**Kick-off: in-manhole sewage sampling robot**

Drainage authorities want daily composite samples from manholes without sending a crew for each dose. We will build a robot that hangs under the cover, draws sewage at set times and collects it in one container. We sell through water-instrument dealers, who will replace wearing parts with ordinary hand tools. It is a middle-priced product, 200 a year.

**Work**
- 96 doses of 30 ml in 24 hours, unattended; 3 litres (3 kg) collected.
- Suction lift 5 m, with at least 0.5 m/s in the site hose. It must blow back against a blocked strainer at up to 3 bar.
- No site power. Our field chargers suit a nominal 12.8 V supply; 12 W at most in normal pumping.
- Set remotely over the narrowband cellular network.

**Site**
- Manhole opening 600 mm clear. To leave the ladder free: at most 700 mm high, 400 mm wide and 160 mm deep, all fittings included.
- One person lowers it: at most 6 kg empty.
- It hangs on an existing hook, 30 mm wide and 10 mm thick, and must hold 330 N, four times its filled weight.
- Site hoses have a 4 mm bore and end in ISO 8434-1 compression unions for 6 mm tube. Rag can drag a hose down with 100 N.
- Damp, sewer gas, up to 50 °C. Everything electrical is sealed to IP65.

**Handling**
- A gloved worker changes the container without tools. It must not spill when carried.
- The container's restraint holds 100 N, about three times the full container's weight. Anything worked by a finger takes 40 N.

**Our shop**
We are a small instrument maker. There is money for two large tools at most, and we do not rework bought-in goods.

---

Axes: the sampler is drawn on its back. x runs across it, y points up in the manhole, and z points toward its open front.

**1. What the manhole asks**

Ninety-six doses of 30 ml make 2.88 litres, so a 3 litre can is enough. I allow 5.3 kg for the empty sampler. Filled it weighs 8.3 kg, and four times that is 4 x 8.3 x 9.81 = 326 N, which agrees with the 330 N asked. The other loads are 100 N down the hose, 100 N on the can's restraint and 40 N from a finger.

**2. Electrics above, can below**

A stock 3 litre can is 105 mm thick. The motor and pump head stacked on one axis take over 110 mm. One behind the other they break the 160 mm depth. Side by side, two boxes of about 300 mm break the 400 mm width. So they hang one above the other. Liquid falls into the can, and a spill in the can's box stays away from the electrics.

**3. One moulding, used twice**

A single 580 mm housing would need one very large tool and would still need a wall across it. Instead, one ABS box of 300 x 280 x 105 mm serves for both, the lower one turned a quarter turn. A second tool makes the upper box's lid, and that uses up the tooling money. ABS resists damp and lets the radio through, so the antenna sits inside the top wall.

The moulding needs 1 degree of draft, so the gap between the boxes grows from 1 mm at the rims to 4.7 mm at the floors. Two milled wedges fill it at the four M6 bolts. All ports are drilled afterwards in jigs, because the two boxes need different holes.

**4. A pump in which only the tube gets wet**

A diaphragm pump has valves that rag and grit hold open. A peristaltic pump has none, reverses to purge, and needs no shaft seal.

- **Tube and squeeze:** the tube is 4.8 mm bore with 1.6 mm walls. Rollers press it to 2.7 mm, 16% under its two walls. Four rollers on a half-turn track keep two pinches closed, so the column stays up without a brake.
- **Speed:** the motor bridge leaves about 10.2 V, so the 437 rpm gearmotor runs at 437 x 10.2/12 = 370 rpm. At an estimated 1.25 ml a turn that is 460 ml a minute, and a dose takes 24 turns.
- **Torque:** a 5 m lift takes 0.049 MPa x 1250 mm³/2π = 0.01 N m. Flexing the tube and the bearings should take about 0.085 more. The motor gives 0.14 N m rated, and 0.29 at the 1.8 A current limit. A 3 bar purge adds 0.06, which slightly exceeds the rating for a short time.
- **Bearings:** the gearbox carries one end of the rotor and a 695 ball bearing in the cover the other. Each roller has two 683 bearings.

The tube wears out, so the track slides off after two M4 screws and the tube clamp after two M3. Rotor and cover stay on. Two collars on the tube sit in pockets of the housing, so the rollers cannot drag it along.

**5. Dosing into a closed can**

An open neck would spill when carried. A hose screwed to the cap would mean a wet joint at every change. I use a bought open-top cap with a cross-slit silicone septum. The can comes out forward, across its neck, so whatever enters the septum must first retract.

A stainless spout slides in a brass nozzle. A spring presses it down with 7.5 N, so it cannot be left up by mistake. A cranked tab lifts it 10.5 mm, and its 6 mm nose then clears the cap by 4.5 mm. With 40 N at its tip, the tab's 12 x 2 mm neck sees 40 x 26.5/8 = 133 MPa; annealed stainless 316 yields at 205.

**6. Holding the can without a second lid**

A lid would mean eight screws at each change. Instead a divider, two side blocks and a bottom spacer locate the can, and one bar crosses its front. The spacer is tapered to cancel the wall's draft, so the can stands level. The bar pivots at one end and hooks over a knob's stud 192 mm away. Loosen the knob and swing the bar up. With 100 N at mid-span, the chamfered 44 x 8 mm ABS section sees about 11 MPa. ABS yields near 40 MPa, and near 30 at 50 °C.

**7. Hook and hose**

The hanger is a U of 6 mm stainless rod. Its inside has a flat of 32 mm for the 30 mm hook. Each leg carries 165 N, 8 MPa in the M6 thread. The cross-bar works harder: 165 x 23/21.2 = 179 MPa if the hook touches only its middle, still below the 205 MPa at which annealed stainless 304 yields. The 3.5 mm ABS wall is weaker than the rod, so wide 18 mm washers back it.

The hose joins a bent 6 x 1 mm stainless tube. The 100 N pull acts 16 mm from the bush that holds it: 100 x 16/17 = 94 MPa, under half the yield of stainless 316. The leg points straight down, so the hose does not turn the bush in the wall.

**8. Electrics that lift out on one plate**

A 2 mm aluminium chassis carries pump, battery, detector and the control board with its clock and cellular modem, so it is wired and tested on the bench. Over the 300 mm diagonal of its screws, ABS grows about 0.6 mm more than aluminium for 30 K. The four floor screws therefore stand in 3.6 x 4.6 mm slots that point to the centre.

The supply is a 12.8 V, 6 Ah lithium iron phosphate pack, 77 Wh. Current passes a 2 A fuse and the main switch. The charge socket feeds through a blocking diode, so its contacts are dead. Two electrodes beside the tube sense liquid, and the dose is counted from there.

Switch, charge socket and antenna unplug from the wired chassis, and no lead crosses a moving joint. If the tube splits, a probe about 1.4 mm above the lowest wall stops the pump, and an umbrella valve, which opens at 1 mbar, lets out what stands more than about 10 mm above it.

**Making 200 a year**

- Moulded ABS: two boxes from one tool, and the lid. Side holes are drilled, which avoids sliding cores.
- Milled or routed plastic: can holder, bar, pump housing, track and cover. Sheet gives many of the thicknesses.
- Laser-cut sheet, folded where needed: chassis, bracket, battery strap, spout tab, electrodes.
- Turned: bush, nozzle, outlet barb, spout, rotor, rollers.
- Bent or coiled stainless: hanger, inlet elbow, spout spring.
- Control board: etched to our layout, fitted with the bought modules and varnished.
- Bought: can, cap, septum, gearmotor, battery, electronic modules, pump tube, bearings, seals, switch, sockets and fasteners. None is reworked.

**Assembly and service**

1. Melt in the inserts. Fit the can holder to the lower box.
2. Press in the drain valve, then bolt the boxes together over the wedges.
3. Fit hanger, inlet, nozzle with spout, switch, charge socket and antenna to the empty upper box.
4. Build and test the chassis, lower it in, screw it down and plug it up.
5. Lay in the pump tube, then fit clamp and track. Close the lid.
6. Hold the spout up, insert the can, release the spout, and fit the bar.

A tube change repeats step 5 with hex keys.

**Check against the brief**

Three changes called for below, for explosive gas, to the spout and to the can holder, are still missing from the model that follows. All three hold up its release.

| Target | Verdict |
|---|---|
| 700 x 400 x 160 mm; 600 mm opening | Met: 621 x 323 x 140 mm |
| 6 kg empty | Open: the model is estimated at 5.3 kg, but what the change for explosive gas adds is not known; weigh the first one |
| 3 litres | Met: the top mark is 3.0 litres |
| 96 doses of 30 ml | To be tested: dose accuracy depends on tube wear |
| 24 hours unattended | Not shown: if the board draws its 0.2 A all day, that alone takes 61 of 77 Wh. Its sleep current and the pump's running time must be worked out, then tested |
| 5 m lift, 3 bar purge | To be tested, with the motor's heating in the purge |
| 0.5 m/s in the hose | To be tested: 7.7 ml/s over 12.6 mm² gives 0.61 m/s |
| 12.8 V, 12 W | Voltage met. Power to be tested: about 8.4 W for the motor at 0.1 N m, plus 2.6 for the board, makes 11 W. At the motor's full rating the supply gives 1.1 A, 14 W, which would miss; the pump would then need a motor bridge that loses less voltage, as running slower would leave no more than about 0.5 m/s in the hose |
| 330 N on the 30 x 10 mm hook | Hook fits and rod sufficient; box walls and joint to be pull-tested |
| 100 N on the hose | Tube sufficient; wall to be tested. The union's fit on 23 mm of straight tube is to be tried |
| 100 N on the bar | Bar sufficient at 11 MPa; its end fixings to be tested |
| 40 N on the tab | Tab sufficient at 133 MPa; its brazed joint and the main switch to be tested |
| IP65, gas, 50 °C | Missed for explosive gas, otherwise to be tested; only the upper box is sealed. Sewer gas can contain methane, and IP65 does not make the motor's brushes and the switch safe in it, nor the large ABS walls, which can spark from static charge: the whole sampler must be designed and approved for explosive gas, which may cost weight and price |
| Radio under the cover | To be tested on site, with remote setting |
| Can change without tools, in gloves | Missed on the ladder, as it takes both hands. No tool needed; gloves to be tested, as the tab needs an estimated 27 N |
| No spill when carried | To be tested |
| Wearing parts by hand tools | Met for the pump tube, with hex keys, and for the septum, whose cap unscrews by hand; changing the spout's O-ring and the rotor with its bearings is to be tried |
| Two large tools, no rework | Met |
| Middle price | Not costed; parts and labour must be added up before release |

There are four weak spots, and all stay open. In the wider pump tube the speed falls to 0.42 m/s, so grit may settle there; if a purge does not clear it in trials, the pump must turn faster, which also takes a motor bridge that loses less voltage, to stay within 12 W. The spout holds the septum open while the can is in, so a full can must come out before the sampler is laid down. Removing the can takes two hands, which leaves none for the ladder. Both call for a catch that holds the spout up, so that the septum shuts and a hand is free, and how this lets go once a can is in has to be worked out, or the spout could be left up. Nothing stops a can going in turned round, and as the spout then finds no cap, sewage runs into the open box: the can holder needs a stop that admits the can one way round only.

design.py (build123d, millimetres) builds the pieces and their assembly, and ends with product, the parts list, where each made piece names the folder of its shop programs. Its other words: bodies: what moves as one, the first standing still; joins: how the copies of a body hold; joints: a tree, each at 0 in the pose drawn; after: joints that move first; holds_by: the pair that keeps a setting, or hand, or load; stops: copies that meet at the end of a range; springs: their two ends; cables: drawn only; order: each copy with the way it comes from, and how far; show: about six seconds of the product at work; comes_out: pulls right out; along: threaded on before the wire is fixed; in_place: wound, tied or threaded where it sits; yearly: how many are made in a year; spec: the ratings, loads, sizes and flows of such a product; aside: pushed off its place meanwhile; drives: what moves each axis; tools: tool points with their payload. Part 1 of 3:

FILE: design.py
"""In-manhole sewage sampler, lying on its back. In the manhole it hangs by its hanger, with +y up."""

from functools import cache
from math import asin, atan2, cos, degrees, hypot, radians, sin, sqrt, tan

from build123d import *


# Boxes: one moulding serves both, the lower one turned a quarter turn
BOX_L, BOX_W, BOX_H, BOX_R = 300, 280, 105, 9
WALL, DRAFT, BOX_GAP = 3.5, 1, 1
UPPER_Y, LOWER_Y = BOX_W / 2, -BOX_GAP - BOX_L / 2
SCREW_IN, COLUMN_R, ROOM_R = 9, 7.5, 2  # lid screws from the edge; their columns; the room's corners
CORE_IN, CORE_D, CORE_H = 9.4, 10.4, BOX_H - 6  # the columns are cored from below
TONGUE_IN, TONGUE_W, TONGUE_H = 0.75, 1.5, 2
STUD_D, STUD_TOP = 8, 7  # mounting bosses on the floor
STUD_X, STUD_Y, STUD_ROW_X, STUD_ROW_Y = 132, 110, (32, 90), (37, 71)
LID_H, LID_WALL, GROOVE_PLAY, GROOVE_H = 35, 4, 0.25, 3.5
WELL_D, WELL_FLOOR = 10, 5
LABEL_L, LABEL_W, LABEL_DEEP = 202, 178, 0.5
SEAM_W, SEAM_DEEP = 1, 0.3  # the same panel is outlined on the floor
GASKET_H = 2.2  # squeezed to 1.5
JOINT_X, JOINT_Z = (-108, 45), (30, 70)
WEDGE_W, WEDGE_OVER = 30, 15  # the wedges fill the draft between the boxes, their thin, round ends upward
SEAL_T, SEAL_SET, BACKING_T = 2.5, 2.1, 1.6  # sealing washers, free and tightened; steel washers

# Can: a stock jerrycan, good to 1.5 in height and 1 in width and thickness
CAN_W, CAN_H, CAN_T, CAN_R, CAN_WALL = 160, 256, 105, 19, 1.2
CAN_Y, CAN_Z, CAN_PLAY = -282, WALL + CAN_T / 2, 2.5  # the play to the divider lets it pass the wing nut, however that stands
CAN_DRAFT, HEEL_H, HEEL_IN = 1.5, 18, 16
WAIST, WAIST_Y = 1.5, (30, 37, 182, 191)  # the narrow sides are drawn in between two bumpers
# Sections up the can: height, left side, right side, half the thickness, corner radius
SHOULDER = [(205, -CAN_W / 2, CAN_W / 2, CAN_T / 2, CAN_R), (210, -79.8, 79.8, 50.7, 19), (215, -79.5, 79.5, 47, 19), (220, -79, 79, 42, 19),
            (225, -78, 78, 34.5, 18), (230, -77, 75.5, 27, 17), (234, -76, 72, 22, 16)]
HANDLE = [(234, -76, 30, 22, 16), (238, -74.5, 25.5, 18, 14), (243, -72.5, 20, 15, 12), (248, -69, 14.5, 13, 11), (252, -65, 9, 11, 9),
          (254.5, -60, 4, 8.5, 7), (CAN_H, -55, -1, 6, 5)]
EYE_FLARE = [(0, 0), (8, 0.7), (17, 2.3), (31, 4.5), (41, 7), (47.5, 10), (51, 13.5), (53.5, 17)]  # the eye widens and rolls out into each face
EYE = [(-44, 216), (5, 216), (5, 229), (-6, 240), (-54, 240), (-54, 226)]
PANEL_W, PANEL_Y, PANEL_H, PANEL_DEEP = 112, 30, 150, 1
NECK_X, NECK_H, COLLAR_D, COLLAR_Y = 53, 251.5, 36, 237
NECK_D, NECK_PITCH, NECK_THREAD, NECK_BORE = 32, 4.23, 10, 26  # neck finish 33-400 of SP-400, six threads an inch
CAP_D, CAP_H, CAP_TOP, CAP_HOLE = 37, 14, 1.4, 18  # open-top cap
SEPTUM_D, SEPTUM_T, SEPTUM_SET, SLIT_L, SLIT_GAPE = 31.6, 2, 1.6, 12, 0.5
STRIP_X, STRIP_Y, STRIP_W, STRIP_L, STRIP_T = 43, 15, 23, 190, 0.5
TICK_FIRST, TICK_STEP, TICKS, TICK_L = 22, 32.5, 6, 12  # 0.5 to 3.0 litres

# Can holder
DIVIDER_X, DIVIDER_T, DIVIDER_NOTCH = -52, 10, 3
DIVIDER_PLAY = 0.5  # at each end, where the moulding scatters by 0.22: it always stands on the floor
DIVIDER_FLOOR_Y, DIVIDER_END_Z = (-90, 0, 90), 85  # screws
SHIM_SLOT, SHIM_BELOW = 4.4, 8  # a forked shim fills the play at each end screw, where the wall is springy
CAN_X = DIVIDER_X + DIVIDER_T / 2 + CAN_PLAY + CAN_W / 2
BLOCK_W, BLOCK_T, BLOCK_Y = 38, 20, (-120, -210)
SPACER_W, SPACER_X = 94, 61
BLOCK_H, SPACER_H, PAD_SCREWS = 98, 95, 60  # the blocks stand on the floor and the spacer on two bosses
SPACER_SCREW_UP = 8  # off its middle, so it fits one way up only
BLOCK_Z, SPACER_Z = WALL + BLOCK_H / 2, STUD_TOP + SPACER_H / 2
PIVOT = (DIVIDER_X, -209)
KNOB = (BOX_W / 2 - SCREW_IN, LOWER_Y)
BAR_W, BAR_T, BAR_R, BAR_TAIL, BAR_L, BAR_ANGLE = 44, 8, 18, 7, 214, 20
BAR_CLEAR, BAR_RAMP, BAR_EDGE = 3, 2, 1  # over the rim's tongue; the chamfers below and above
BAR_Z, BAR_HOLE = BOX_H + TONGUE_H + BAR_CLEAR, 6.1
# The wing nut locks on a sleeve. The bar turns on that, and a wave washer, pressed from 1.6 to 0.8, gives its friction
SLEEVE_D, SLEEVE_L, SEAT_T, THRUST_T, WAVE_T, WASHER_T = 6, 10, 1, 1.2, 0.5, 0.8  # the wave washer is drawn flat
SLEEVE_Z = BAR_Z + BAR_T - SLEEVE_L
BAR_REACH = hypot(KNOB[0] - PIVOT[0], KNOB[1] - PIVOT[1])
KNOB_OFF = degrees(atan2(KNOB[1] - PIVOT[1], KNOB[0] - PIVOT[0])) - BAR_ANGLE
BAR_SWING = 360 + KNOB_OFF - degrees(asin((BAR_W / 2 + 2) / BAR_REACH))
DIVIDER_H = SLEEVE_Z - SEAT_T - WALL
PIVOT_DEEP, PIVOT_L, WING_ANGLE = 14, 32, -38

# Hanger and liquid ports
HANGER_D, HANGER_SPAN, HANGER_OUT, HANGER_IN, HANGER_R, HANGER_THREAD, HANGER_Z = 6, 46, 38, 14, 7, 22, 55
INLET_Y, INLET_Z = 45, 32
ELBOW_D, ELBOW_WALL, ELBOW_IN, ELBOW_OUT, ELBOW_LEG, ELBOW_R = 6, 1, 8, 20, 35, 12
BUSH_D, BUSH_FLANGE, BUSH_THREAD, BUSH_L, BUSH_BORE, BUSH_FLATS = 18, 4, 10, 12, 6.1, 15
NOZZLE_X = CAN_X + NECK_X
NOZZLE_D, NOZZLE_BODY, NOZZLE_FLATS, NOZZLE_BORE = 14, 14, 12, 4
NOZZLE_THREAD, NOZZLE_SHANK, NOZZLE_FLANGE_D, NOZZLE_FLANGE = 12, 20, 18, 4
BARB_D, BARB_ROOT, BARB_TIP, BARB_RISE, BARB_HEAD, BARB_L = 7, 6, 5, 3.5, 4, 13  # for 4.8 mm tube, at inlet and outlet
GUIDE_D, GUIDE_DRILL, TAIL_GUIDE_D, WEB_T = 8, 7.8, 6, 2.5  # the spout runs in the nozzle's mouth and in a web at its far end
UNION_D, UNION_L, UNION_SKIRT, UNION_FLATS, UNION_BORE, UNION_DEEP = 16, 18, 8, 13, 6.2, 16  # the outlet barb's body
RING_BORE, RING_CORD, GLAND_D, GLAND_W = 5.5, 1.5, 8.4, 2  # its O-ring is squeezed 17% on the spout's tail
SPOUT_D, STEM_L, TAIL_D, TAIL_L, SPOUT_COLLAR_D, SPOUT_COLLAR_T = GUIDE_D - 0.1, 21, TAIL_GUIDE_D - 0.1, 30.5, 11, 1
KEYWAY_W, KEYWAY_DEEP, KEYWAY_FROM, KEYWAY_TO = 2.2, 1.1, 4, 19  # the guide screw's dog runs in it and keeps the spout
GUIDE_SCREW_Z, GUIDE_SCREW_L, DOG_D, DOG_L = 10.5, 4, 2, 1
SPRING_D, SPRING_WIRE, SPRING_COILS, SPRING_FREE = 7.6, 0.7, 11, 36  # 7.5 N on the cap, 13.6 N lifted; it lies outside the liquid
DISC_D, DISC_T, DISC_HOLE = 26, 2, 8.1  # the tab's foot lies on the cap and covers its hole
TAB_W, TAB_KNEE, TAB_ANGLE, TAB_RISE, TAB_REACH = 12, 15, 45, 7, 38  # cranked, so that the cap passes under the lifting finger
NOSE_L, NOSE_TAPER, NOSE_TIP, VENT_D, VENT_R = 6, 2.5, 5.2, 2, 7.2
DRAIN_X, DRAIN_Z, DRAIN_D, DRAIN_HOLE, DRAIN_PCD = -60, 20, 17, 3, 10  # a leak runs out between the boxes
PORT_SEAL_T, PORT_SEAL_SET = 2, 1.6
PANEL_HOLE, PANEL_Z, SWITCH_X, SOCKET_X = 12.2, 80, -65, -100
PANEL_BACK, PANEL_PITCH = 18, 2.5  # each has a keyed socket in its back
DRYER_AT, DRYER = (-70, 200), (60, 45, 12)  # stuck inside the lid
ANTENNA_X, ANTENNA_Z, AERIAL = 80, 85, (80, 20, 1)  # stuck inside the top wall

# Chassis
CHASSIS_L, CHASSIS_W, SHEET = 278, 222, 2
CHASSIS_Y, CHASSIS_TOP = UPPER_Y + 1, STUD_TOP + SHEET
NOTCH_PLAY, RELIEF_X, RELIEF_Y = 0.3, (-116, 78), 59
CLINCH_M4, CLINCH_M3, FOOT_HOLE = 5.4, 4.2, 4.8
FLOOR_SLOT_W, FLOOR_SLOT_L = 3.6, 4.6  # for the M3 floor screws: the moulded box scatters, and grows more than the plate when warm
BATTERY_AT, BATTERY = (-85, 156), (72, 134, 36)
STRAP_T, STRAP_W, STRAP_PLAY, STRAP_FOOT, STRAP_ARM, STRAP_LIP, STRAP_SCREW = 1.5, 40, 0.5, 18, 50, 22, 12
FOAM_T, FOAM_SET, FOAM_L = 3, 2, 120
PLUG_Y, PLUG_Z, PLUG_L, PLUG_IN, PLUG_PITCH = 56, 26, 9, 5, 5  # the pack's socket, in its side
FUSE_AT, DIODE_AT, CLIP_X, CLIP_Y = (-18, 245), (-48, 245), -28, (90, 150)
PROBE_AT, PROBE_REACH = (65, 44), 37.5
DETECTOR_X, DETECTOR_L, DETECTOR_W, DETECTOR_SCREWS = -50, 121, 18, 90
ELECTRODE_L, ELECTRODE_H, ELECTRODE_T, ELECTRODE_TAG, DETECTOR_SLOT = 115, 20, 0.5, 6, 8.6
DETECTOR_H = INLET_Z + ELECTRODE_H / 2 - CHASSIS_TOP

# Peristaltic pump, with heights from the housing's underside
PUMP_AT, BRACKET_H, BRACKET_IN, BRACKET_W, BRACKET_FOOT = (51, 110), 82, 84, 56, 20
BRACKET_SCREW_X, BRACKET_SCREW_Y = 57, 19
PUMP_Z = CHASSIS_TOP + BRACKET_H
PILOT_D, PILOT_PLAY, MOTOR_PCD, SHAFT_D, SHAFT_FLAT, SHAFT_TOP = 16, 0.05, 26, 6, 2.5, 20
TUBE_D, TUBE_BORE, TUBE_Z, TUBE_BEND, TUBE_ON = 8, 4.8, 16, 20, 12
CUFF_D, CLIP_BORE = 8.8, 8.2  # the tube stretched over a 6 mm end; the clips squeeze its wall by 21%
STOP_D, STOP_L, STOP_PLAY, STOP_NIP = 13, 5, 0.4, 0.5  # two collars, bonded on the tube, lie in pockets under the clamp
TRACK_R, PINCH = 21, 2.7  # the gap is 16% under the tube's two walls
TUBE_R = TRACK_R - TUBE_D / 2
HOUSING_W, HOUSING_H, HOUSING_FLOOR, HOUSING_R = 84, 29, 5, 3
HOUSING_FACE, HOUSING_FRONT, HOUSING_NOSE = -22, -32, -43  # the face that track and cover butt on; the step; the far end
TRACK_WALL, TRACK_PLAY, MOUTH_R, CORNER_R = 7, 0.05, 6, 5.2
EAR_T, EAR_X, EAR_Z, EAR_DRILL = 10, 37, HOUSING_H / 2, 12
COVER_T, SPIGOT_H, TONGUE_R = 6, 2, 3.2
COVER_SCREWS = [(x, (HOUSING_FACE + HOUSING_FRONT) / 2) for x in (-7, 7)]
CLAMP_L, CLAMP_W, CLAMP_T, CLAMP_Y, CLAMP_SCREW_X, CLAMP_DRILL = 72, 10, 4, -37.5, 31, 7
CLAMP_Z, POCKET_Z = TUBE_Z + STOP_D / 2 - STOP_NIP, TUBE_Z - STOP_D / 2
ROLLERS, ROLLER_D, ROLLER_BORE, ROLLER_LEAD, ROLLER_PLAY = 4, 10, 6, 0.3, 0.2
PIN_D, PIN_TIGHT = 3, 0.03  # h8: tight in the rotor, a push fit in the bearings
RACE_D, RACE_W, RACE_HUB_D, RACE_SUNK, RACE_TIGHT = 7, 3, 4.3, 0.2, 0.04  # two 683 ball bearings a roller, sunk so that no steel meets the flanges
BALL_ROW_D, BALL_D, RACE_PLAY = 6, 1, 0.03
ROLLER_R = TRACK_R - PINCH - ROLLER_D / 2
ROTOR_Z, ROTOR_D, ROTOR_H, FLANGE_T, HUB_D, ROTOR_BORE = 6, 34, 20, 3, 15, 6.02
ROLLER_Z = FLANGE_T + ROLLER_PLAY
ROLLER_L = ROTOR_H - 2 * ROLLER_Z
BEARING_BORE, BEARING_D, BEARING_W = 5, 13, 4  # 695 ball bearing
BEARING_Z, SEAT_D, SEAT_DEEP = HOUSING_H - SPIGOT_H, BEARING_D + 0.02, BEARING_W + 0.6  # the outer ring floats: the gearbox locates the shaft
SHOULDER_D, JOURNAL_L = 7, 4.5

BOARD, BOARD_T, BOARD_R, BOARD_SCREWS, BOARD_HOLE = 106, 1.6, 3, 97, 3.2
BOARD_AT, BOARD_ANGLE, STANDOFF_H = (62, 197), 90, 20  # 55 mm lie free before the USB socket
MEGA_AT, MEGA, MEGA_DROP = (-40, 49), (53.3, 101.6), 14.6  # Arduino Mega 2560 outline and headers
DRIVER_AT, DRIVER, DRIVER_SCREWS, DRIVER_LIFT = (23, -15), 43, 37, 8
CLOCK_AT, CLOCK, CLOCK_PINS_X = (30, 25), (36, 32), 15
LOGGER_AT, LOGGER, LOGGER_PINS_X = (-22, -18), (46, 28), -43
MODULE_LIFT, SOCKET_H, MODULE_PINS, PITCH = 8.5, 6, 6, 2.54
LOGIC_AT, LOGIC_H = (8, -17.5), 6  # the bridge's logic header
POWER_PLUG, SENSOR_PLUG, DRIVER_PLUG, SMA_AT = (20.5, 47), (36, 47), (30, -44), (6, 44)

SLOPE = tan(radians(DRAFT))
UP = (Align.CENTER, Align.CENTER, Align.MIN)
DOWN = (Align.CENTER, Align.CENTER, Align.MAX)
FLIP = Rot(180, 0, 0)


def mirrored(xs, ys):
    """Every (x, y) with its images in the other three quadrants."""
    return [(i * x, j * y) for x in xs for y in ys for i in (-1, 1) for j in (-1, 1)]


def lid_screws(inset=SCREW_IN):
    return [(i * (BOX_L / 2 - inset), j * (BOX_W / 2 - inset)) for i in (-1, 0, 1) for j in (-1, 0, 1) if i or j]


def on_wall(reach, facing, across, z):
    """A place on a box's outer wall: z points out of the wall, y up it."""
    out = Vector(cos(radians(facing)), sin(radians(facing)))
    foot = out * (reach - (BOX_H - z) * SLOPE) + (Vector(across, 0, z) if facing % 180 else Vector(0, across, z))
    return Location(Plane(foot, x_dir=Vector(0, 0, 1).cross(out), z_dir=out - Vector(0, 0, SLOPE)))


# Places on the walls, about each box's own centre
INLET = on_wall(BOX_L / 2, 180, INLET_Y - UPPER_Y, INLET_Z)
OUTLET = on_wall(BOX_W / 2, 270, NOZZLE_X, CAN_Z)
HANGER = on_wall(BOX_W / 2, 90, 0, HANGER_Z)
HANGER_LEGS = [HANGER * Pos(side * HANGER_SPAN / 2, 0) for side in (-1, 1)]
SWITCH, SOCKET = (on_wall(BOX_W / 2, 90, x, PANEL_Z) for x in (SWITCH_X, SOCKET_X))
DRAIN = on_wall(BOX_W / 2, 270, DRAIN_X, DRAIN_Z)
ANTENNA = on_wall(BOX_W / 2, 90, ANTENNA_X, ANTENNA_Z)
UPPER_JOINTS = [on_wall(BOX_W / 2, 270, x, z) for x in JOINT_X for z in JOINT_Z]
LOWER_JOINTS = [on_wall(BOX_L / 2, 90, x, z) for x in JOINT_X for z in JOINT_Z]
NOZZLE_PASS = on_wall(BOX_L / 2, 90, NOZZLE_X, CAN_Z)
BLOCKS = [on_wall(BOX_W / 2, 0, y - LOWER_Y, BLOCK_Z - WALL * SLOPE) for y in BLOCK_Y]
SPACER = on_wall(BOX_L / 2, 270, SPACER_X, SPACER_Z - WALL * SLOPE)
SPACER_T = CAN_Y - LOWER_Y - SPACER.position.Y - WALL
DIVIDER_ENDS = [on_wall(BOX_L / 2, facing, DIVIDER_X, DIVIDER_END_Z) for facing in (90, 270)]
DIVIDER_FEET = [Pos(DIVIDER_X, y) * FLIP for y in DIVIDER_FLOOR_Y]
BLOCK_HOLES = [(0, side * PAD_SCREWS / 2) for side in (-1, 1)]
SPACER_HOLES = [(side * PAD_SCREWS / 2, SPACER_SCREW_UP) for side in (-1, 1)]
BLOCK_SCREWS = [block * Pos(*hole) for block in BLOCKS for hole in BLOCK_HOLES]
SPACER_SCREWS = [SPACER * Pos(*hole) for hole in SPACER_HOLES]
SUNK = DIVIDER_FEET + DIVIDER_ENDS + BLOCK_SCREWS + SPACER_SCREWS
UPPER_HOLES = [(INLET, BUSH_THREAD + 0.2), (OUTLET, NOZZLE_THREAD + 0.2), *((leg, 6.4) for leg in HANGER_LEGS),
               *((part, PANEL_HOLE) for part in (SWITCH, SOCKET)), *((joint, 6.6) for joint in UPPER_JOINTS),
               *((DRAIN * port, DRAIN_HOLE) for port in (Pos(), *PolarLocations(DRAIN_PCD / 2, 4)))]
LOWER_HOLES = [(NOZZLE_PASS, NOZZLE_FLANGE_D + 1), *((joint, 6.6) for joint in LOWER_JOINTS)]
SINK_M4, SINK_M3 = 9.2, 6.9  # countersinks for ISO 10642

# Places on the chassis
CHASSIS_SCREWS = [(x, UPPER_Y + y) for x, y in mirrored([STUD_X], STUD_ROW_Y[1:])]
BRACKET_SCREWS = [(PUMP_AT[0] + x, PUMP_AT[1] + y) for x, y in mirrored([BRACKET_SCREW_X], [BRACKET_SCREW_Y])]
STRAP_HOLE_Y = BATTERY[1] / 2 + STRAP_PLAY + STRAP_T + STRAP_FOOT - 7
STRAP_SCREWS = [(BATTERY_AT[0] + x, BATTERY_AT[1] + y) for x, y in mirrored([STRAP_SCREW], [STRAP_HOLE_Y])]
BOARD_CORNERS = mirrored([BOARD_SCREWS / 2], [BOARD_SCREWS / 2])
STANDOFFS = [(BOARD_AT[0] + x, BOARD_AT[1] + y) for x, y in BOARD_CORNERS]
DRIVER_CORNERS = [(DRIVER_AT[0] + x, DRIVER_AT[1] + y) for x, y in mirrored([DRIVER_SCREWS / 2], [DRIVER_SCREWS / 2])]
MODULE_SOCKETS = [(CLOCK_PINS_X, CLOCK_AT[1]), (LOGGER_PINS_X, LOGGER_AT[1])]
DETECTOR_FEET = [(DETECTOR_X + side * DETECTOR_SCREWS / 2, INLET_Y) for side in (-1, 1)]
SMALL_PARTS = [FUSE_AT, DIODE_AT, PROBE_AT]
MOTOR_SCREWS = [p.position for p in PolarLocations(MOTOR_PCD / 2, 4, 45)]
ROLLER_AXES = [p.position for p in PolarLocations(ROLLER_R, ROLLERS, 45)]
CHASSIS_HOLES = [*((p, 3.4) for p in DETECTOR_FEET), *((p, CLINCH_M4) for p in BRACKET_SCREWS + STRAP_SCREWS),
                 *((p, CLINCH_M3) for p in STANDOFFS + SMALL_PARTS)]


def turned(*profile):
    """A solid of revolution about z from (radius, z) corners."""
    with BuildPart() as part:
        with BuildSketch(Plane.XZ):
            Polygon(*profile, align=None)
        revolve(axis=Axis.Z)
    return part.part


def tapped(d, core, thread, drilled):
    """A blind tapped hole below z = 0, ending in the drill's point."""
    return turned((0, 0), (d / 2, 0), (d / 2, -thread), (core / 2, -thread), (core / 2, -drilled), (0, -drilled - 0.3 * core))


# ---------------------------------------------------------------- boxes

def room_outline(grown=0):
    """The inside of a box at its rim, round the eight screw columns."""
    reach, wide = SCREW_IN + COLUMN_R - grown, 2 * (COLUMN_R - grown)
    with BuildSketch() as outline:
        Rectangle(BOX_L - 2 * (WALL - grown), BOX_W - 2 * (WALL - grown))
        for x, y in lid_screws(0):
            with Locations((x, y)):
                size = (2 * reach if x else wide, 2 * reach if y else wide)
                if x and y:
                    RectangleRounded(*size, wide / 2, mode=Mode.SUBTRACT)
                else:
                    SlotOverall(max(size), wide, rotation=0 if x else 90, mode=Mode.SUBTRACT)
        edge_x, edge_y = BOX_L / 2 - WALL + grown - 0.01, BOX_W / 2 - WALL + grown - 0.01
        fillet([v for v in outline.vertices() if abs(v.X) > edge_x or abs(v.Y) > edge_y], ROOM_R + grown)
    return outline.sketch


def room(grown, depth):
    """The drafted hollow under a rim at the box's height."""
    with BuildPart() as hollow:
        with BuildSketch(Plane.XY.offset(BOX_H).reverse()):
            add(room_outline(grown))
        extrude(amount=depth, taper=DRAFT)
    return hollow.part


def seal_band(inner, outer):
    """A strip along the rim, inside the lid screws."""
    with BuildSketch() as band:
        add(room_outline(outer))
        add(room_outline(inner), mode=Mode.SUBTRACT)
    return band.sketch


def core_outline(x, y, grown):
    """The hollow of the column at x, y: round toward the room, squarer where the column meets a wall."""
    half = CORE_D / 2 + grown
    at_wall = lambda v: v.X * x * v.Y * y < 0 if x and y else v.X * x + v.Y * y > 0
    with BuildSketch() as core:
        Rectangle(2 * half, 2 * half)
        fillet([v for v in core.vertices() if not at_wall(v)], half - 0.3)
        fillet([v for v in core.vertices() if min(abs(v.X), abs(v.Y)) > half - 0.01], 1.5 + grown)
    return core.sketch


@cache
def box_outside():
    with BuildPart() as box:
        with BuildSketch(Plane.XY.offset(BOX_H).reverse()):
            RectangleRounded(BOX_L, BOX_W, BOX_R)
        extrude(amount=BOX_H, taper=DRAFT)
        fillet(box.faces().sort_by(Axis.Z)[0].edges(), 2)
        for x, y in lid_screws(CORE_IN):
            with BuildSketch(Pos(x, y)):
                add(core_outline(x, y, CORE_H * SLOPE / 2))
            with BuildSketch(Pos(x, y, CORE_H)):
                add(core_outline(x, y, 0))
            loft(ruled=True, mode=Mode.SUBTRACT)
    return box.part


@cache
def box_moulding():
    """The box as it leaves the mould."""
    studs = mirrored([STUD_X], STUD_ROW_Y + (STUD_Y,)) + mirrored(STUD_ROW_X, [STUD_Y])
    with BuildPart() as box:
        add(box_outside())
        add(room(0, BOX_H - WALL), mode=Mode.SUBTRACT)
        with BuildSketch(Plane.XY.offset(WALL)):
            RectangleRounded(LABEL_L + SEAM_W, LABEL_W + SEAM_W, 2 + SEAM_W)
            RectangleRounded(LABEL_L - SEAM_W, LABEL_W - SEAM_W, 2, mode=Mode.SUBTRACT)
        extrude(amount=-SEAM_DEEP, mode=Mode.SUBTRACT)
        with BuildSketch(Plane.XY.offset(BOX_H)):
            add(seal_band(TONGUE_IN, TONGUE_IN + TONGUE_W))
        extrude(amount=TONGUE_H)
        with Locations(*[(x, y, WALL) for x, y in studs]):
            Cone(STUD_D / 2, STUD_D / 2 - 0.1, STUD_TOP - WALL, align=UP)
        with Locations(*[(x, y, STUD_TOP) for x, y in studs]):
            Hole(2, 5)  # for M3 heat-set inserts
        with Locations(*[(x, y, BOX_H) for x, y in lid_screws()]):
            Hole(2.5, BOX_H - CORE_H + 1)  # for M4 heat-set inserts
    return box.part


def make_upper_box():
    with BuildPart() as box:
        add(box_moulding())
        for place, d in UPPER_HOLES:
            with Locations(place):
                Hole(d / 2, WALL + 1)
    return box.part


def make_lower_box():
    with BuildPart() as box:
        add(box_moulding(), rotation=(0, 0, 90))
        for place, d in LOWER_HOLES:
            with Locations(place):
                Hole(d / 2, WALL + 1)
        with Locations(*SUNK):
            CounterSinkHole(2.25, SINK_M4 / 2, WALL + 1, 90)
    return box.part


@cache
def lid_outside():
    with BuildPart() as lid:
        with BuildSketch():
            RectangleRounded(BOX_L, BOX_W, BOX_R)
        extrude(amount=LID_H, taper=DRAFT)
        fillet(lid.faces().sort_by(Axis.Z)[-1].edges(), 1.5)
        with BuildSketch(Plane.XY.offset(LID_H)):
            RectangleRounded(LABEL_L, LABEL_W, 2)
        extrude(amount=-LABEL_DEEP, mode=Mode.SUBTRACT)
        with Locations(*[(x, y, WELL_FLOOR) for x, y in lid_screws()]):
            Cone(WELL_D / 2 - 0.3, WELL_D / 2, LID_H - WELL_FLOOR, align=UP, mode=Mode.SUBTRACT)
    return lid.part


def make_lid():
    with BuildPart() as lid:
        add(lid_outside())
        add(Pos(0, 0, BOX_H) * FLIP * room(WALL - LID_WALL, LID_H - WALL), mode=Mode.SUBTRACT)
        with BuildSketch():
            add(seal_band(TONGUE_IN - GROOVE_PLAY, TONGUE_IN + TONGUE_W + GROOVE_PLAY))
        extrude(amount=GROOVE_H, mode=Mode.SUBTRACT)
        with Locations(*lid_screws()):
            Hole(2.25, WELL_FLOOR + 1)
    return lid.part


def make_lid_gasket():
    with BuildPart() as gasket:
        with BuildSketch():
            add(seal_band(TONGUE_IN - GROOVE_PLAY, TONGUE_IN + TONGUE_W + GROOVE_PLAY))
        extrude(amount=-GASKET_H)
    return gasket.part


def box_gap(z):
    return BOX_GAP + 2 * (BOX_H - z) * SLOPE


WEDGE_Z, WEDGE_SPAN = sum(JOINT_Z) / 2, JOINT_Z[1] - JOINT_Z[0]
WEDGE_L, WEDGE_T = WEDGE_SPAN + 2 * WEDGE_OVER, box_gap(WEDGE_Z)


def make_joint_wedge():
    with BuildPart() as wedge:
        with BuildSketch() as outline:
            Rectangle(WEDGE_W, WEDGE_L)
            fillet(outline.vertices().group_by(Axis.Y)[-1], 12)
            fillet(outline.vertices().group_by(Axis.Y)[0], 2.5)
        extrude(amount=2 * WEDGE_T)
        split(bisect_by=Plane.XY.offset(WEDGE_T).rotated((-2 * DRAFT, 0, 0)), keep=Keep.BOTTOM)
        with GridLocations(0, WEDGE_SPAN, 1, 2):
            Hole(3.3)
    return wedge.part


# ---------------------------------------------------------------- can

def can_section(y, left, right, half, radius):
    """The can across its height at y; the sides lean away from the parting."""
    lean = half * tan(radians(CAN_DRAFT))
    with BuildSketch() as section:
        Polygon((left, 0), (left + lean, -half), (right - lean, -half), (right, 0), (right - lean, half), (left + lean, half), align=None)
        fillet([v for v in section.vertices() if abs(v.Y) > 1], radius)
    return Plane.XZ.offset(-y) * section.sketch.face()


def under_skin(rows, skin):
    """The rows one wall further in, square to the surface; the last one also drops by a wall."""
    inner = []
    for k, row in enumerate(rows):
        below, above = rows[max(k - 1, 0)], rows[min(k + 1, len(rows) - 1)]
        slopes = [abs(b - a) / (above[0] - below[0]) if k else 0 for a, b in zip(below[1:4], above[1:4])]
        drop = skin * (row is rows[-1])
        left, right, face = (skin * hypot(1, s) - drop * s for s in slopes)
        inner.append((row[0] - drop, row[1] + left, row[2] - right, row[3] - face, min(row[4] - skin, row[3] - face - 0.5)))
    return inner


def eye_outline(grown):
    with BuildSketch() as outline:
        Polygon(*EYE, align=None)
        fillet(outline.vertices(), 7)
        offset(amount=grown + 0.01)
    return outline.sketch.face()


@cache
def can_form(skin=0):
    """The can as one solid; with a skin, the room inside it."""
    shoulder, handle = under_skin(SHOULDER, skin), under_skin(HANDLE, skin)
    shelf, full = shoulder[-1], shoulder[0]
    handle[0] = (*shelf[:2], handle[0][2], *shelf[3:])
    heel = []
    for a in map(radians, range(0, 85, 14)):
        drawn = (HEEL_IN - skin) * (1 - cos(a))
        heel.append(can_section(HEEL_H - (HEEL_H - skin) * sin(a) / sin(radians(84)), full[1] + drawn, full[2] - drawn, full[3] - drawn, full[4] - 0.7 * drawn))
    slopes = [0] + [(b[1] - a[1]) / (b[0] - a[0]) for a, b in zip(EYE_FLARE, EYE_FLARE[1:])]
    flare = [(z, wider + skin * hypot(1, slope)) for (z, wider), slope in zip(EYE_FLARE, slopes)]
    flare = [(-z, wider) for z, wider in flare[:0:-1]] + flare
    sides = [(HEEL_H, 0), *zip(WAIST_Y, (0, WAIST, WAIST, 0)), (full[0], 0)]
    drawn_in = lambda y, by: can_section(y, full[1] + by, full[2] - by, *full[3:])
    with BuildPart() as can:
        loft(heel)
        for (y0, in0), (y1, in1) in zip(sides, sides[1:]):
            if in0 == in1:
                extrude(drawn_in(y0, in0), amount=y1 - y0, dir=(0, 1, 0))
            else:
                loft([drawn_in(y0, in0), drawn_in(y1, in1)], ruled=True)
        loft([can_section(*row) for row in shoulder])
        loft([can_section(*row) for row in handle])
        loft([Pos(0, 0, z) * eye_outline(wider) for z, wider in flare], mode=Mode.SUBTRACT)
        for turn in (Pos(), FLIP):
            with BuildSketch(Pos(0, PANEL_Y + PANEL_H / 2) * turn * Pos(0, 0, CAN_T / 2 - PANEL_DEEP - skin)):
                RectangleRounded(PANEL_W - 4 + skin, PANEL_H - 4 + skin, 3)
            extrude(amount=PANEL_DEEP + 0.2, taper=-60, mode=Mode.SUBTRACT)
        r, collar, foot, top = (NECK_BORE if skin else NECK_D) / 2, COLLAR_D / 2 - skin, shelf[0] - 2, NECK_H + skin
        with Locations(Location((NECK_X, 0, 0), (-90, 0, 0))):
            add(turned((0, foot), (collar, foot), (collar, COLLAR_Y - skin), (r, COLLAR_Y + 2 - skin), (r, top), (0, top)))
    return can.part


def make_can():
    with BuildPart() as can:
        add(can_form())
        add(can_form(CAN_WALL), mode=Mode.SUBTRACT)
    return can.part


def make_cap():
    """z = 0 is the face that seats on the septum."""
    with BuildPart() as cap:
        with Locations((0, 0, CAP_TOP)):
            Cylinder(CAP_D / 2, CAP_H, align=DOWN)
        fillet(cap.edges().filter_by(GeomType.CIRCLE), 1)
        Cylinder(NECK_D / 2, CAP_H, align=DOWN, mode=Mode.SUBTRACT)
        Hole(CAP_HOLE / 2)
    return cap.part


def make_septum():
    """The ends of its cross slit gape beside the spout and let the air by; without the spout it shuts the can."""
    with BuildPart() as septum:
        with BuildSketch():
            Circle(SEPTUM_D / 2)
            Circle(SPOUT_D / 2 - 0.1, mode=Mode.SUBTRACT)  # drawn open, its four flaps left off
            for turn in (0, 90):
                Rectangle(SLIT_L, SLIT_GAPE, rotation=turn, mode=Mode.SUBTRACT)
        extrude(amount=-SEPTUM_T)
    return septum.part


def make_scale_strip():
    with BuildPart() as strip:
        Box(STRIP_W, STRIP_L, STRIP_T, align=(Align.CENTER, Align.MIN, Align.MIN))
        with Locations(*[(0, TICK_FIRST + k * TICK_STEP, STRIP_T) for k in range(TICKS)]):
            Box(TICK_L, 0.15, 0.3, align=DOWN, mode=Mode.SUBTRACT)
    return strip.part


# ---------------------------------------------------------------- can holder

def divider_half(y):
    """Half the divider's length at height y: its ends follow the box's draft."""
    return BOX_L / 2 - WALL - DIVIDER_PLAY - (BOX_H - WALL - y) * SLOPE


DIVIDER_OUTLINE = [(divider_half(0) - DIVIDER_NOTCH, 0), (divider_half(DIVIDER_NOTCH), DIVIDER_NOTCH), (divider_half(DIVIDER_H), DIVIDER_H)]
DIVIDER_OUTLINE += [(-x, y) for x, y in DIVIDER_OUTLINE[::-1]]
DIVIDER_IN_BOX = Location(Plane((DIVIDER_X, 0, WALL), x_dir=(0, 1, 0), z_dir=(1, 0, 0)))
DIVIDER_TAPS = [DIVIDER_IN_BOX.inverse() * place for place in
                [*(p * Pos(0, 0, -WALL) for p in DIVIDER_FEET + DIVIDER_ENDS), Pos(PIVOT[0], PIVOT[1] - LOWER_Y, WALL + DIVIDER_H)]]
EDGE_THREAD, EDGE_DRILL = 15, 18


def make_divider():
    with BuildPart() as divider:
        with BuildSketch():
            Polygon(*DIVIDER_OUTLINE, align=None)
        extrude(amount=DIVIDER_T / 2, both=True)
        with Locations(*DIVIDER_TAPS):
            add(tapped(4, 3.3, EDGE_THREAD, EDGE_DRILL), mode=Mode.SUBTRACT)
    return divider.part


def make_divider_shim():
    """It is dropped over the loose end screw, and ends level with the divider's top."""
    with BuildPart() as shim:
        with BuildSketch():
            with Locations((0, -SHIM_BELOW)):
                RectangleRounded(DIVIDER_T, WALL + DIVIDER_H - DIVIDER_END_Z + SHIM_BELOW, 1, align=(Align.CENTER, Align.MIN))
                SlotCenterToCenter(2 * SHIM_BELOW, SHIM_SLOT, rotation=90, mode=Mode.SUBTRACT)
        extrude(amount=DIVIDER_PLAY)
    return shim.part


BLOCK_THREAD, BLOCK_DRILL, PAD_R = 10, 11.5, 1


def make_side_block():
    """z = 0 is the face on the wall."""
    with BuildPart() as block:
        Box(BLOCK_W, BLOCK_H, BLOCK_T, align=DOWN)
        fillet(block.edges().filter_by(Axis.Z), PAD_R)
        with Locations(*BLOCK_HOLES):
            add(tapped(4, 3.3, BLOCK_THREAD, BLOCK_DRILL), mode=Mode.SUBTRACT)
    return block.part


def make_bottom_spacer():
    """Its taper takes out the wall's draft: the can stands level on it."""
    with BuildPart() as spacer:
        Box(SPACER_W, SPACER_H, 2 * SPACER_T, align=DOWN)
        fillet(spacer.edges().filter_by(Axis.Z), PAD_R)
        split(bisect_by=Plane.XY.offset(-SPACER_T).rotated((-DRAFT, 0, 0)), keep=Keep.TOP)
        with Locations(*SPACER_HOLES):
            add(tapped(4, 3.3, BLOCK_THREAD, BLOCK_DRILL), mode=Mode.SUBTRACT)
    return spacer.part


HOOK_W, HOOK_ARC, LIP_R = 5.4, 6, (4, 1.5)  # the slot follows the knob's M4 stud round the pivot; its lips are rounded
HOOK_END = KNOB_OFF - degrees((HOOK_W / 2 - 2) / BAR_REACH)


def bar_blank():
    with BuildSketch() as blank:
        with Locations((BAR_L / 2 - BAR_TAIL, 0)):
            RectangleRounded(BAR_L, BAR_W, BAR_R)
    return blank.sketch


def hook_path():
    with BuildLine() as path:
        CenterArc((0, 0), BAR_REACH, HOOK_END - HOOK_ARC, HOOK_ARC)
    return path.wire()


def bar_outline():
    with BuildSketch() as bar:
        add(bar_blank())
        SlotArc(hook_path(), HOOK_W, mode=Mode.SUBTRACT)
        for side, radius in zip((-1, 1), LIP_R):
            flank = [v for v in bar.vertices() if abs(hypot(v.X, v.Y) - BAR_REACH - side * HOOK_W / 2) < 0.01]
            fillet(min(flank, key=lambda v: v.Y), radius)
    return bar.sketch


def make_swing_bar():
    with BuildPart() as bar:
        extrude(bar_blank(), amount=BAR_T)
        chamfer(bar.edges().group_by(Axis.Z)[0], BAR_RAMP)
        chamfer(bar.edges().group_by(Axis.Z)[-1], BAR_EDGE)
        extrude(bar_outline(), amount=BAR_T, mode=Mode.INTERSECT)
        Hole(BAR_HOLE / 2)
    return bar.part


# ---------------------------------------------------------------- hanger and ports (z = 0 on the outer wall)

def make_hanger():
    x = HANGER_SPAN / 2
    with BuildPart() as hanger:
        with BuildLine(Plane.XZ):
            FilletPolyline((-x, -HANGER_IN), (-x, HANGER_OUT), (x, HANGER_OUT), (x, -HANGER_IN), radius=HANGER_R)
        with BuildSketch(Plane.XY.offset(-HANGER_IN)):
            with Locations((-x, 0)):
                Circle(HANGER_D / 2)  # both legs M6
        sweep()
    return hanger.part


def make_inlet_elbow():
    """Its plain leg is a 6 mm tube end to ISO 8434-1: the ferrule of a compression union grips it and carries the site's hose and strainer."""
    with BuildPart() as elbow:
        with BuildLine(Plane.XZ):
            FilletPolyline((0, -ELBOW_IN), (0, ELBOW_OUT), (ELBOW_LEG, ELBOW_OUT), radius=ELBOW_R)
        with BuildSketch(Plane.XY.offset(-ELBOW_IN)):
            Circle(ELBOW_D / 2)
            Circle(ELBOW_D / 2 - ELBOW_WALL, mode=Mode.SUBTRACT)
        sweep()
    return elbow.part


def spanner_flats(across, z0, z1):
    """The stock that two spanner flats take away."""
    with BuildPart() as cuts:
        with Locations(*[(0, side * (across / 2 + 5), z0) for side in (-1, 1)]):
            Box(30, 10, z1 - z0, align=UP)
    return cuts.part


def barb(root):
    """A hose barb from its tip up to the shoulder at z = root; the clip sits behind its square edge."""
    tip = root - BARB_L
    return [(BARB_TIP / 2, tip), (BARB_D / 2, tip + BARB_RISE), (BARB_D / 2, tip + BARB_HEAD), (BARB_ROOT / 2, tip + BARB_HEAD), (BARB_ROOT / 2, root)]


BUSH_FLAT_Z, BUSH_END, BUSH_LEAD = 1, -BUSH_L - BARB_L, 0.3
BUSH_PROFILE = [*barb(-BUSH_L), (BUSH_THREAD / 2 - 0.7, -BUSH_L), (BUSH_THREAD / 2, 0.7 - BUSH_L), (BUSH_THREAD / 2, 0), (BUSH_D / 2, 0),
                (BUSH_D / 2, BUSH_FLANGE - 0.5), (BUSH_D / 2 - 0.5, BUSH_FLANGE)]


def make_inlet_bush():
    """The elbow is brazed into its socket, and the pump tube goes on its barb."""
    with BuildPart() as bush:
        add(turned((0, BUSH_END), *BUSH_PROFILE, (0, BUSH_FLANGE)))  # M10 x 1
        Hole(NOZZLE_BORE / 2)
        with Locations((0, 0, BUSH_FLANGE)):
            CounterSinkHole(BUSH_BORE / 2, BUSH_BORE / 2 + BUSH_LEAD, BUSH_FLANGE + ELBOW_IN, 90)
        add(spanner_flats(BUSH_FLATS, BUSH_FLAT_Z, BUSH_FLANGE), mode=Mode.SUBTRACT)
    return bush.part


SHANK_PROFILE = [(NOZZLE_THREAD / 2 - 0.7, -NOZZLE_SHANK), (NOZZLE_THREAD / 2, 0.7 - NOZZLE_SHANK), (NOZZLE_THREAD / 2, 0), (NOZZLE_FLANGE_D / 2, 0)]
BODY_PROFILE = [(NOZZLE_FLANGE_D / 2, NOZZLE_FLANGE), (NOZZLE_D / 2, NOZZLE_FLANGE), (NOZZLE_D / 2, NOZZLE_BODY - 1), (NOZZLE_D / 2 - 1, NOZZLE_BODY)]
NOZZLE_FLAT_Z, GUIDE_LEAD, SPRING_Z = 7, 0.4, WEB_T - NOZZLE_SHANK
GUIDE_SCREW = Location((-NOZZLE_D / 2, 0, GUIDE_SCREW_Z), (0, -90, 0))


def make_outlet_nozzle():
    """It guides the spout, and holds the spring between its web and the spout's shoulder."""
    r = GUIDE_D / 2
    with BuildPart() as nozzle:
        add(turned((0, -NOZZLE_SHANK), *SHANK_PROFILE, *BODY_PROFILE, (0, NOZZLE_BODY)))  # M12 x 1
        Hole(TAIL_GUIDE_D / 2)
        add(turned((0, NOZZLE_BODY), (r + GUIDE_LEAD, NOZZLE_BODY), (r, NOZZLE_BODY - GUIDE_LEAD), (r, SPRING_Z + 0.5), (GUIDE_DRILL / 2, SPRING_Z + 0.5),
                   (GUIDE_DRILL / 2, SPRING_Z), (0, SPRING_Z)), mode=Mode.SUBTRACT)
        with Locations(GUIDE_SCREW):
            Hole(1.5, NOZZLE_D / 2)  # M3
        add(spanner_flats(NOZZLE_FLATS, NOZZLE_FLAT_Z, NOZZLE_BODY), mode=Mode.SUBTRACT)
    return nozzle.part


UNION_END, UNION_FLAT_L, UNION_RELIEF_D, UNION_RELIEF_W, GLAND_LEAD = -UNION_L - BARB_L, 9, NOZZLE_THREAD + 0.2, 2, 0.3
UNION_PROFILE = [*barb(-UNION_L), (UNION_D / 2 - 0.5, -UNION_L), (UNION_D / 2, 0.5 - UNION_L), (UNION_D / 2, UNION_SKIRT)]
GLAND_PROFILE = [(GLAND_D / 2 + GLAND_LEAD, 0), (GLAND_D / 2, -GLAND_LEAD), (GLAND_D / 2, -GLAND_W), (UNION_BORE / 2, -GLAND_W)]


def make_outlet_barb():
    """It screws onto the nozzle, whose end closes the O-ring's gland at z = 0."""
    r = NOZZLE_THREAD / 2
    with BuildPart() as union:
        add(turned((0, UNION_END), *UNION_PROFILE, (0, UNION_SKIRT)))
        Hole(NOZZLE_BORE / 2)
        add(turned((0, UNION_SKIRT), (r, UNION_SKIRT), (r, UNION_RELIEF_W), (UNION_RELIEF_D / 2, UNION_RELIEF_W), (UNION_RELIEF_D / 2, 0), *GLAND_PROFILE,
                   (UNION_BORE / 2, -UNION_DEEP), (0, -UNION_DEEP - 0.3 * UNION_BORE)), mode=Mode.SUBTRACT)  # M12 x 1
        add(spanner_flats(UNION_FLATS, -UNION_L, UNION_FLAT_L - UNION_L), mode=Mode.SUBTRACT)
    return union.part


TAIL_END, TAIL_LEAD = -STEM_L - TAIL_L, 0.2
STEM_PROFILE = [(TAIL_D / 2 - 0.35, TAIL_END), (TAIL_D / 2, TAIL_END + 1), (TAIL_D / 2, -STEM_L), (SPOUT_D / 2 - 0.3, -STEM_L), (SPOUT_D / 2, 0.3 - STEM_L),
                (SPOUT_D / 2, 0), (SPOUT_COLLAR_D / 2, 0)]
NOSE_PROFILE = [(SPOUT_COLLAR_D / 2, SPOUT_COLLAR_T), (SPOUT_D / 2, SPOUT_COLLAR_T), (SPOUT_D / 2, NOSE_L - NOSE_TAPER), (NOSE_TIP / 2, NOSE_L)]
KEYWAY = Plane((-SPOUT_D / 2, 0, -(KEYWAY_FROM + KEYWAY_TO) / 2), x_dir=(0, 0, 1), z_dir=(-1, 0, 0))

def make_spout():
    """z = 0 is level with the cap, at whatever height that stands; the nose opens the septum."""
    with BuildPart() as spout:
        add(turned((0, TAIL_END), *STEM_PROFILE, *NOSE_PROFILE, (0, NOSE_L)))
        with Locations(Pos(0, 0, TAIL_END) * FLIP):
            CounterSinkHole(NOZZLE_BORE / 2, NOZZLE_BORE / 2 + TAIL_LEAD, NOSE_L - TAIL_END, 90)
        with BuildSketch(KEYWAY):
            SlotOverall(KEYWAY_TO - KEYWAY_FROM, KEYWAY_W)
        extrude(amount=-KEYWAY_DEEP, mode=Mode.SUBTRACT)
    return spout.part


TAB_RUN = TAB_RISE / tan(radians(TAB_ANGLE))


def tab_outline(reach):
    with BuildSketch() as outline:
        Circle(DISC_D / 2)
        Rectangle(TAB_W, reach, align=(Align.CENTER, Align.MIN))
        fillet(outline.vertices().group_by(Axis.Y)[-1], 4)
        fillet([v for v in outline.vertices() if 1 < v.Y < DISC_D / 2], 2)
    return outline.sketch


def make_spout_tab():
    """z = 0 lies on the cap. The tab points to the box's open side, and a finger under it lifts the spout."""
    low, high = -DISC_T / 2, -DISC_T / 2 - TAB_RISE
    with BuildPart() as tab:
        with BuildSketch(Plane.YZ):
            add(folded([(-DISC_D, low), (TAB_KNEE, low), (TAB_KNEE + TAB_RUN, high), (TAB_REACH + 1, high)], DISC_T))
        extrude(amount=DISC_D, both=True)
        extrude(tab_outline(TAB_REACH), amount=DISC_D, both=True, mode=Mode.INTERSECT)
        Hole(DISC_HOLE / 2)
        with Locations((0, -VENT_R)):
            Hole(VENT_D / 2)
    return tab.part


def make_spout_spring():
    with BuildPart() as spring:
        with BuildSketch():
            Circle(SPRING_D / 2)
            Circle(SPRING_D / 2 - SPRING_WIRE, mode=Mode.SUBTRACT)
        extrude(amount=SPRING_L)
    return spring.part


# ---------------------------------------------------------------- chassis

def chassis_outline():
    """In the product's x and y: relieved for inlet and outlet. It slides down two tapered columns, which centre it on its screws."""
    front = CHASSIS_Y - CHASSIS_W / 2
    with BuildSketch() as plate:
        with Locations((0, CHASSIS_Y)):
            Rectangle(CHASSIS_L, CHASSIS_W)
        for side, x in zip((-1, 1), RELIEF_X):
            with Locations((side * CHASSIS_L / 2, front)):
                Rectangle(CHASSIS_L - 2 * abs(x), 2 * (RELIEF_Y - front), mode=Mode.SUBTRACT)
        fillet(plate.vertices(), 4)
        with Locations(*[(side * (BOX_L / 2 - SCREW_IN), UPPER_Y) for side in (-1, 1)]):
            Circle(COLUMN_R + (BOX_H - STUD_TOP) * SLOPE + NOTCH_PLAY, mode=Mode.SUBTRACT)
    return plate.sketch


def floor_slots():
    """One at each floor screw, pointing to the box's middle."""
    with BuildSketch() as slots:
        for x, y in CHASSIS_SCREWS:
            with Locations((x, y)):
                SlotOverall(FLOOR_SLOT_L, FLOOR_SLOT_W, rotation=degrees(atan2(y - UPPER_Y, x)))
    return slots.sketch


def make_chassis():
    with BuildPart() as chassis:
        extrude(chassis_outline(), amount=SHEET)
        extrude(floor_slots(), amount=SHEET, mode=Mode.SUBTRACT)
        for at, d in CHASSIS_HOLES:
            with Locations(at):
                Hole(d / 2)
    return chassis.part


def folded(path, t):
    """The section of a strip whose middle follows path, bent at an inner radius of one thickness."""
    with BuildSketch() as section:
        with BuildLine() as middle:
            FilletPolyline(*path, radius=1.5 * t)
        trace(middle.line, line_width=t)
    return section.sketch


def hat(inside, high, foot, t):
    leg, toe = inside / 2 + t / 2, inside / 2 + t + foot
    return folded([(-toe, t / 2), (-leg, t / 2), (-leg, high - t / 2), (leg, high - t / 2), (leg, t / 2), (toe, t / 2)], t)


def make_pump_bracket():
    with BuildPart() as bracket:
        with BuildSketch(Plane.XZ):
            add(hat(BRACKET_IN, BRACKET_H, BRACKET_FOOT, SHEET))
        extrude(amount=BRACKET_W / 2, both=True)
        Hole(PILOT_D / 2 + 0.2)
        with Locations(*MOTOR_SCREWS):
            Hole(1.7)
        with Locations(*mirrored([BRACKET_SCREW_X], [BRACKET_SCREW_Y])):
            Hole(FOOT_HOLE / 2)
    return bracket.part


STRAP_H = BATTERY[2] + FOAM_SET + STRAP_T


def make_battery_strap():
    lip = BATTERY[0] / 2 + STRAP_PLAY + STRAP_T / 2
    top = STRAP_H - STRAP_T / 2
    with BuildPart() as strap:
        with BuildSketch(Plane.YZ):
            add(hat(BATTERY[1] + 2 * STRAP_PLAY, STRAP_H, STRAP_FOOT, STRAP_T))
        extrude(amount=STRAP_W / 2, both=True)
        with BuildSketch(Plane.XZ):
            add(folded([(-lip, STRAP_H - STRAP_LIP), (-lip, top), (lip, top), (lip, STRAP_H - STRAP_LIP)], STRAP_T))
        extrude(amount=STRAP_ARM / 2, both=True)
        with Locations(*mirrored([STRAP_SCREW], [STRAP_HOLE_Y])):
            Hole(FOOT_HOLE / 2)
    return strap.part


def make_battery_pad():
    with BuildPart() as pad:
        with BuildSketch():
            RectangleRounded(STRAP_W, FOAM_L, 2)
        extrude(amount=FOAM_T)
    return pad.part


M3_THREAD, M3_DRILL = 7.5, 9.5


def make_detector_body():
    with BuildPart() as body:
        Box(DETECTOR_L, DETECTOR_W, DETECTOR_H, align=UP)
        with Locations((0, 0, DETECTOR_H)):
            Box(DETECTOR_L, DETECTOR_SLOT, ELECTRODE_H, align=DOWN, mode=Mode.SUBTRACT)
        with Locations(*[Pos(side * DETECTOR_SCREWS / 2, 0) * FLIP for side in (-1, 1)]):
            add(tapped(3, 2.5, M3_THREAD, M3_DRILL), mode=Mode.SUBTRACT)
    return body.part


TAG_X = ELECTRODE_L / 2 - 10


def electrode_outline():
    with BuildSketch() as plate:
        Rectangle(ELECTRODE_L, ELECTRODE_H)
        with Locations((TAG_X, ELECTRODE_H / 2)):
            Rectangle(ELECTRODE_TAG, 2 * ELECTRODE_TAG)  # solder tag
        fillet(plate.vertices(), 1)
    return plate.sketch


def make_electrode():
    with BuildPart() as plate:
        extrude(electrode_outline(), amount=ELECTRODE_T)
    return plate.part


# ---------------------------------------------------------------- pump

def u_shape(r, end=HOUSING_FACE):
    """Round about the rotor on the +y side, and straight from there to end."""
    with BuildSketch() as outline:
        Circle(r)
        Rectangle(2 * r, r, align=(Align.CENTER, Align.MAX), mode=Mode.SUBTRACT)
        Rectangle(2 * r, -end, align=(Align.CENTER, Align.MAX))
    return outline.sketch


def omega(r, y0, y1):
    """A U of radius r on a bar of the housing's width, from y0 to y1."""
    with BuildSketch() as outline:
        add(u_shape(r))
        with Locations((0, y0)):
            Rectangle(HOUSING_W, y1 - y0, align=(Align.CENTER, Align.MIN))
        fillet([v for v in outline.vertices() if abs(abs(v.X) - r) < 0.01 and abs(v.Y - y1) < 0.01], CORNER_R)
        fillet([v for v in outline.vertices() if abs(v.X) > HOUSING_W / 2 - 0.01], HOUSING_R)
    return outline.sketch


def housing_outline():
    return omega(TRACK_R - TRACK_PLAY, HOUSING_NOSE, HOUSING_FACE)


SLOT_Z, CLAMP_SCREWS = TUBE_Z - TUBE_D / 2, [(side * CLAMP_SCREW_X, CLAMP_Y) for side in (-1, 1)]
EARS = [Location((side * EAR_X, HOUSING_FACE, EAR_Z), (-90, 0, 0)) for side in (-1, 1)]
STOPS = [(side * TUBE_R, CLAMP_Y) for side in (-1, 1)]


def pocket_outline():
    with BuildSketch() as pocket:
        SlotCenterToCenter(STOP_D, STOP_L + STOP_PLAY)
    return pocket.sketch


def drilled(d, deep):
    """A blind hole below z = 0, ending in the drill's point."""
    return turned((0, 0), (d / 2, 0), (d / 2, -deep), (0, -deep - 0.3 * d))


def make_pump_housing():
    """A floor on the motor's pilot, which centres the track, and a block that carries track, cover and clamp."""
    with BuildPart() as housing:
        extrude(housing_outline(), amount=HOUSING_H)
        with Locations((0, HOUSING_FACE, HOUSING_FLOOR)):
            Box(HOUSING_W, HOUSING_W, HOUSING_H, align=(Align.CENTER, Align.MIN, Align.MIN), mode=Mode.SUBTRACT)
        with Locations((0, HOUSING_FRONT, CLAMP_Z)):
            Box(HOUSING_W, HOUSING_W, HOUSING_H, align=(Align.CENTER, Align.MAX, Align.MIN), mode=Mode.SUBTRACT)
        with Locations(*[(side * TUBE_R, 0, SLOT_Z) for side in (-1, 1)]):
            Box(TUBE_D, HOUSING_W, HOUSING_H, align=(Align.CENTER, Align.MAX, Align.MIN), mode=Mode.SUBTRACT)
        with BuildSketch(Plane.XY.offset(POCKET_Z)):
            with Locations(*STOPS):
                add(pocket_outline())
        extrude(amount=HOUSING_H, mode=Mode.SUBTRACT)
        Hole((PILOT_D + PILOT_PLAY) / 2)
        with Locations(*[p + (0, 0, HOUSING_FLOOR) for p in MOTOR_SCREWS]):
            CounterSinkHole(1.7, SINK_M3 / 2, HOUSING_FLOOR + 1, 90)
        with Locations(*[(x, y, HOUSING_H) for x, y in COVER_SCREWS]):
            add(tapped(3, 2.5, M3_THREAD, M3_DRILL), mode=Mode.SUBTRACT)
        with Locations(*[(x, y, CLAMP_Z) for x, y in CLAMP_SCREWS]):
            add(drilled(4, CLAMP_DRILL), mode=Mode.SUBTRACT)  # for M3 heat-set inserts
        with Locations(*EARS):
            add(drilled(5, EAR_DRILL), mode=Mode.SUBTRACT)  # for M4 heat-set inserts
    return housing.part


def track_blank():
    return omega(TRACK_R + TRACK_WALL, HOUSING_FACE, HOUSING_FACE + EAR_T)


def track_outline():
    with BuildSketch() as track:
        add(track_blank())
        add(u_shape(TRACK_R), mode=Mode.SUBTRACT)
        fillet([v for v in track.vertices().group_by(Axis.Y)[0] if abs(v.X) < TRACK_R + 0.01], MOUTH_R)
    return track.sketch


def make_pump_track():
    """It slides off toward +y, and the tube is laid round the bare rollers; two screws draw it shut again."""
    with BuildPart() as track:
        extrude(track_outline(), amount=HOUSING_H)
        with Locations(*[ear * Pos(0, 0, EAR_T) for ear in EARS]):
            Hole(2.25, EAR_T + 1)
    return track.part


RELIEF_D, RELIEF_H = 10, 1.2


def cover_outline():
    """A disc inside the track, with a tongue between the tube's slots."""
    with BuildSketch() as outline:
        Circle(TRACK_R - TRACK_PLAY)
        Rectangle(2 * TUBE_R - TUBE_D, -HOUSING_FRONT, align=(Align.CENTER, Align.MAX))
        fillet([v for v in outline.vertices() if v.Y < -1], TONGUE_R)
    return outline.sketch


def make_pump_cover():
    """z = 0 lies on the housing. The tube pushes the rotor toward -y, where the cover's step bears on the housing's face."""
    with BuildPart() as cover:
        with BuildSketch(Plane.XY.offset(-SPIGOT_H)):
            add(cover_outline())
        extrude(amount=SPIGOT_H + COVER_T)
        with Locations((0, HOUSING_FACE)):
            Box(HOUSING_W, HOUSING_W, SPIGOT_H, align=(Align.CENTER, Align.MAX, Align.MAX), mode=Mode.SUBTRACT)
        r, top = SEAT_D / 2, SEAT_DEEP + RELIEF_H
        with Locations((0, 0, -SPIGOT_H)):
            add(turned((0, 0), (r + 0.4, 0), (r, 0.4), (r, SEAT_DEEP), (RELIEF_D / 2, SEAT_DEEP), (RELIEF_D / 2, top), (0, top)), mode=Mode.SUBTRACT)
        with Locations(*COVER_SCREWS):
            Hole(1.7)
    return cover.part


def clamp_outline():
    with BuildSketch() as bar:
        RectangleRounded(CLAMP_L, CLAMP_W, 3)
    return bar.sketch


def make_tube_clamp():
    """It keeps the tube's collars down in their pockets, whose walls take the rollers' drag either way."""
    with BuildPart() as clamp:
        extrude(clamp_outline(), amount=CLAMP_T)
        with GridLocations(2 * CLAMP_SCREW_X, 0, 2, 1):
            Hole(1.7)
    return clamp.part


SEAT_Z = BEARING_Z - ROTOR_Z
JOURNAL_D, ROTOR_TOP, ROTOR_DEEP, SET_SCREW_Z = BEARING_BORE + 0.006, SEAT_Z + JOURNAL_L, 16, TUBE_Z - ROTOR_Z
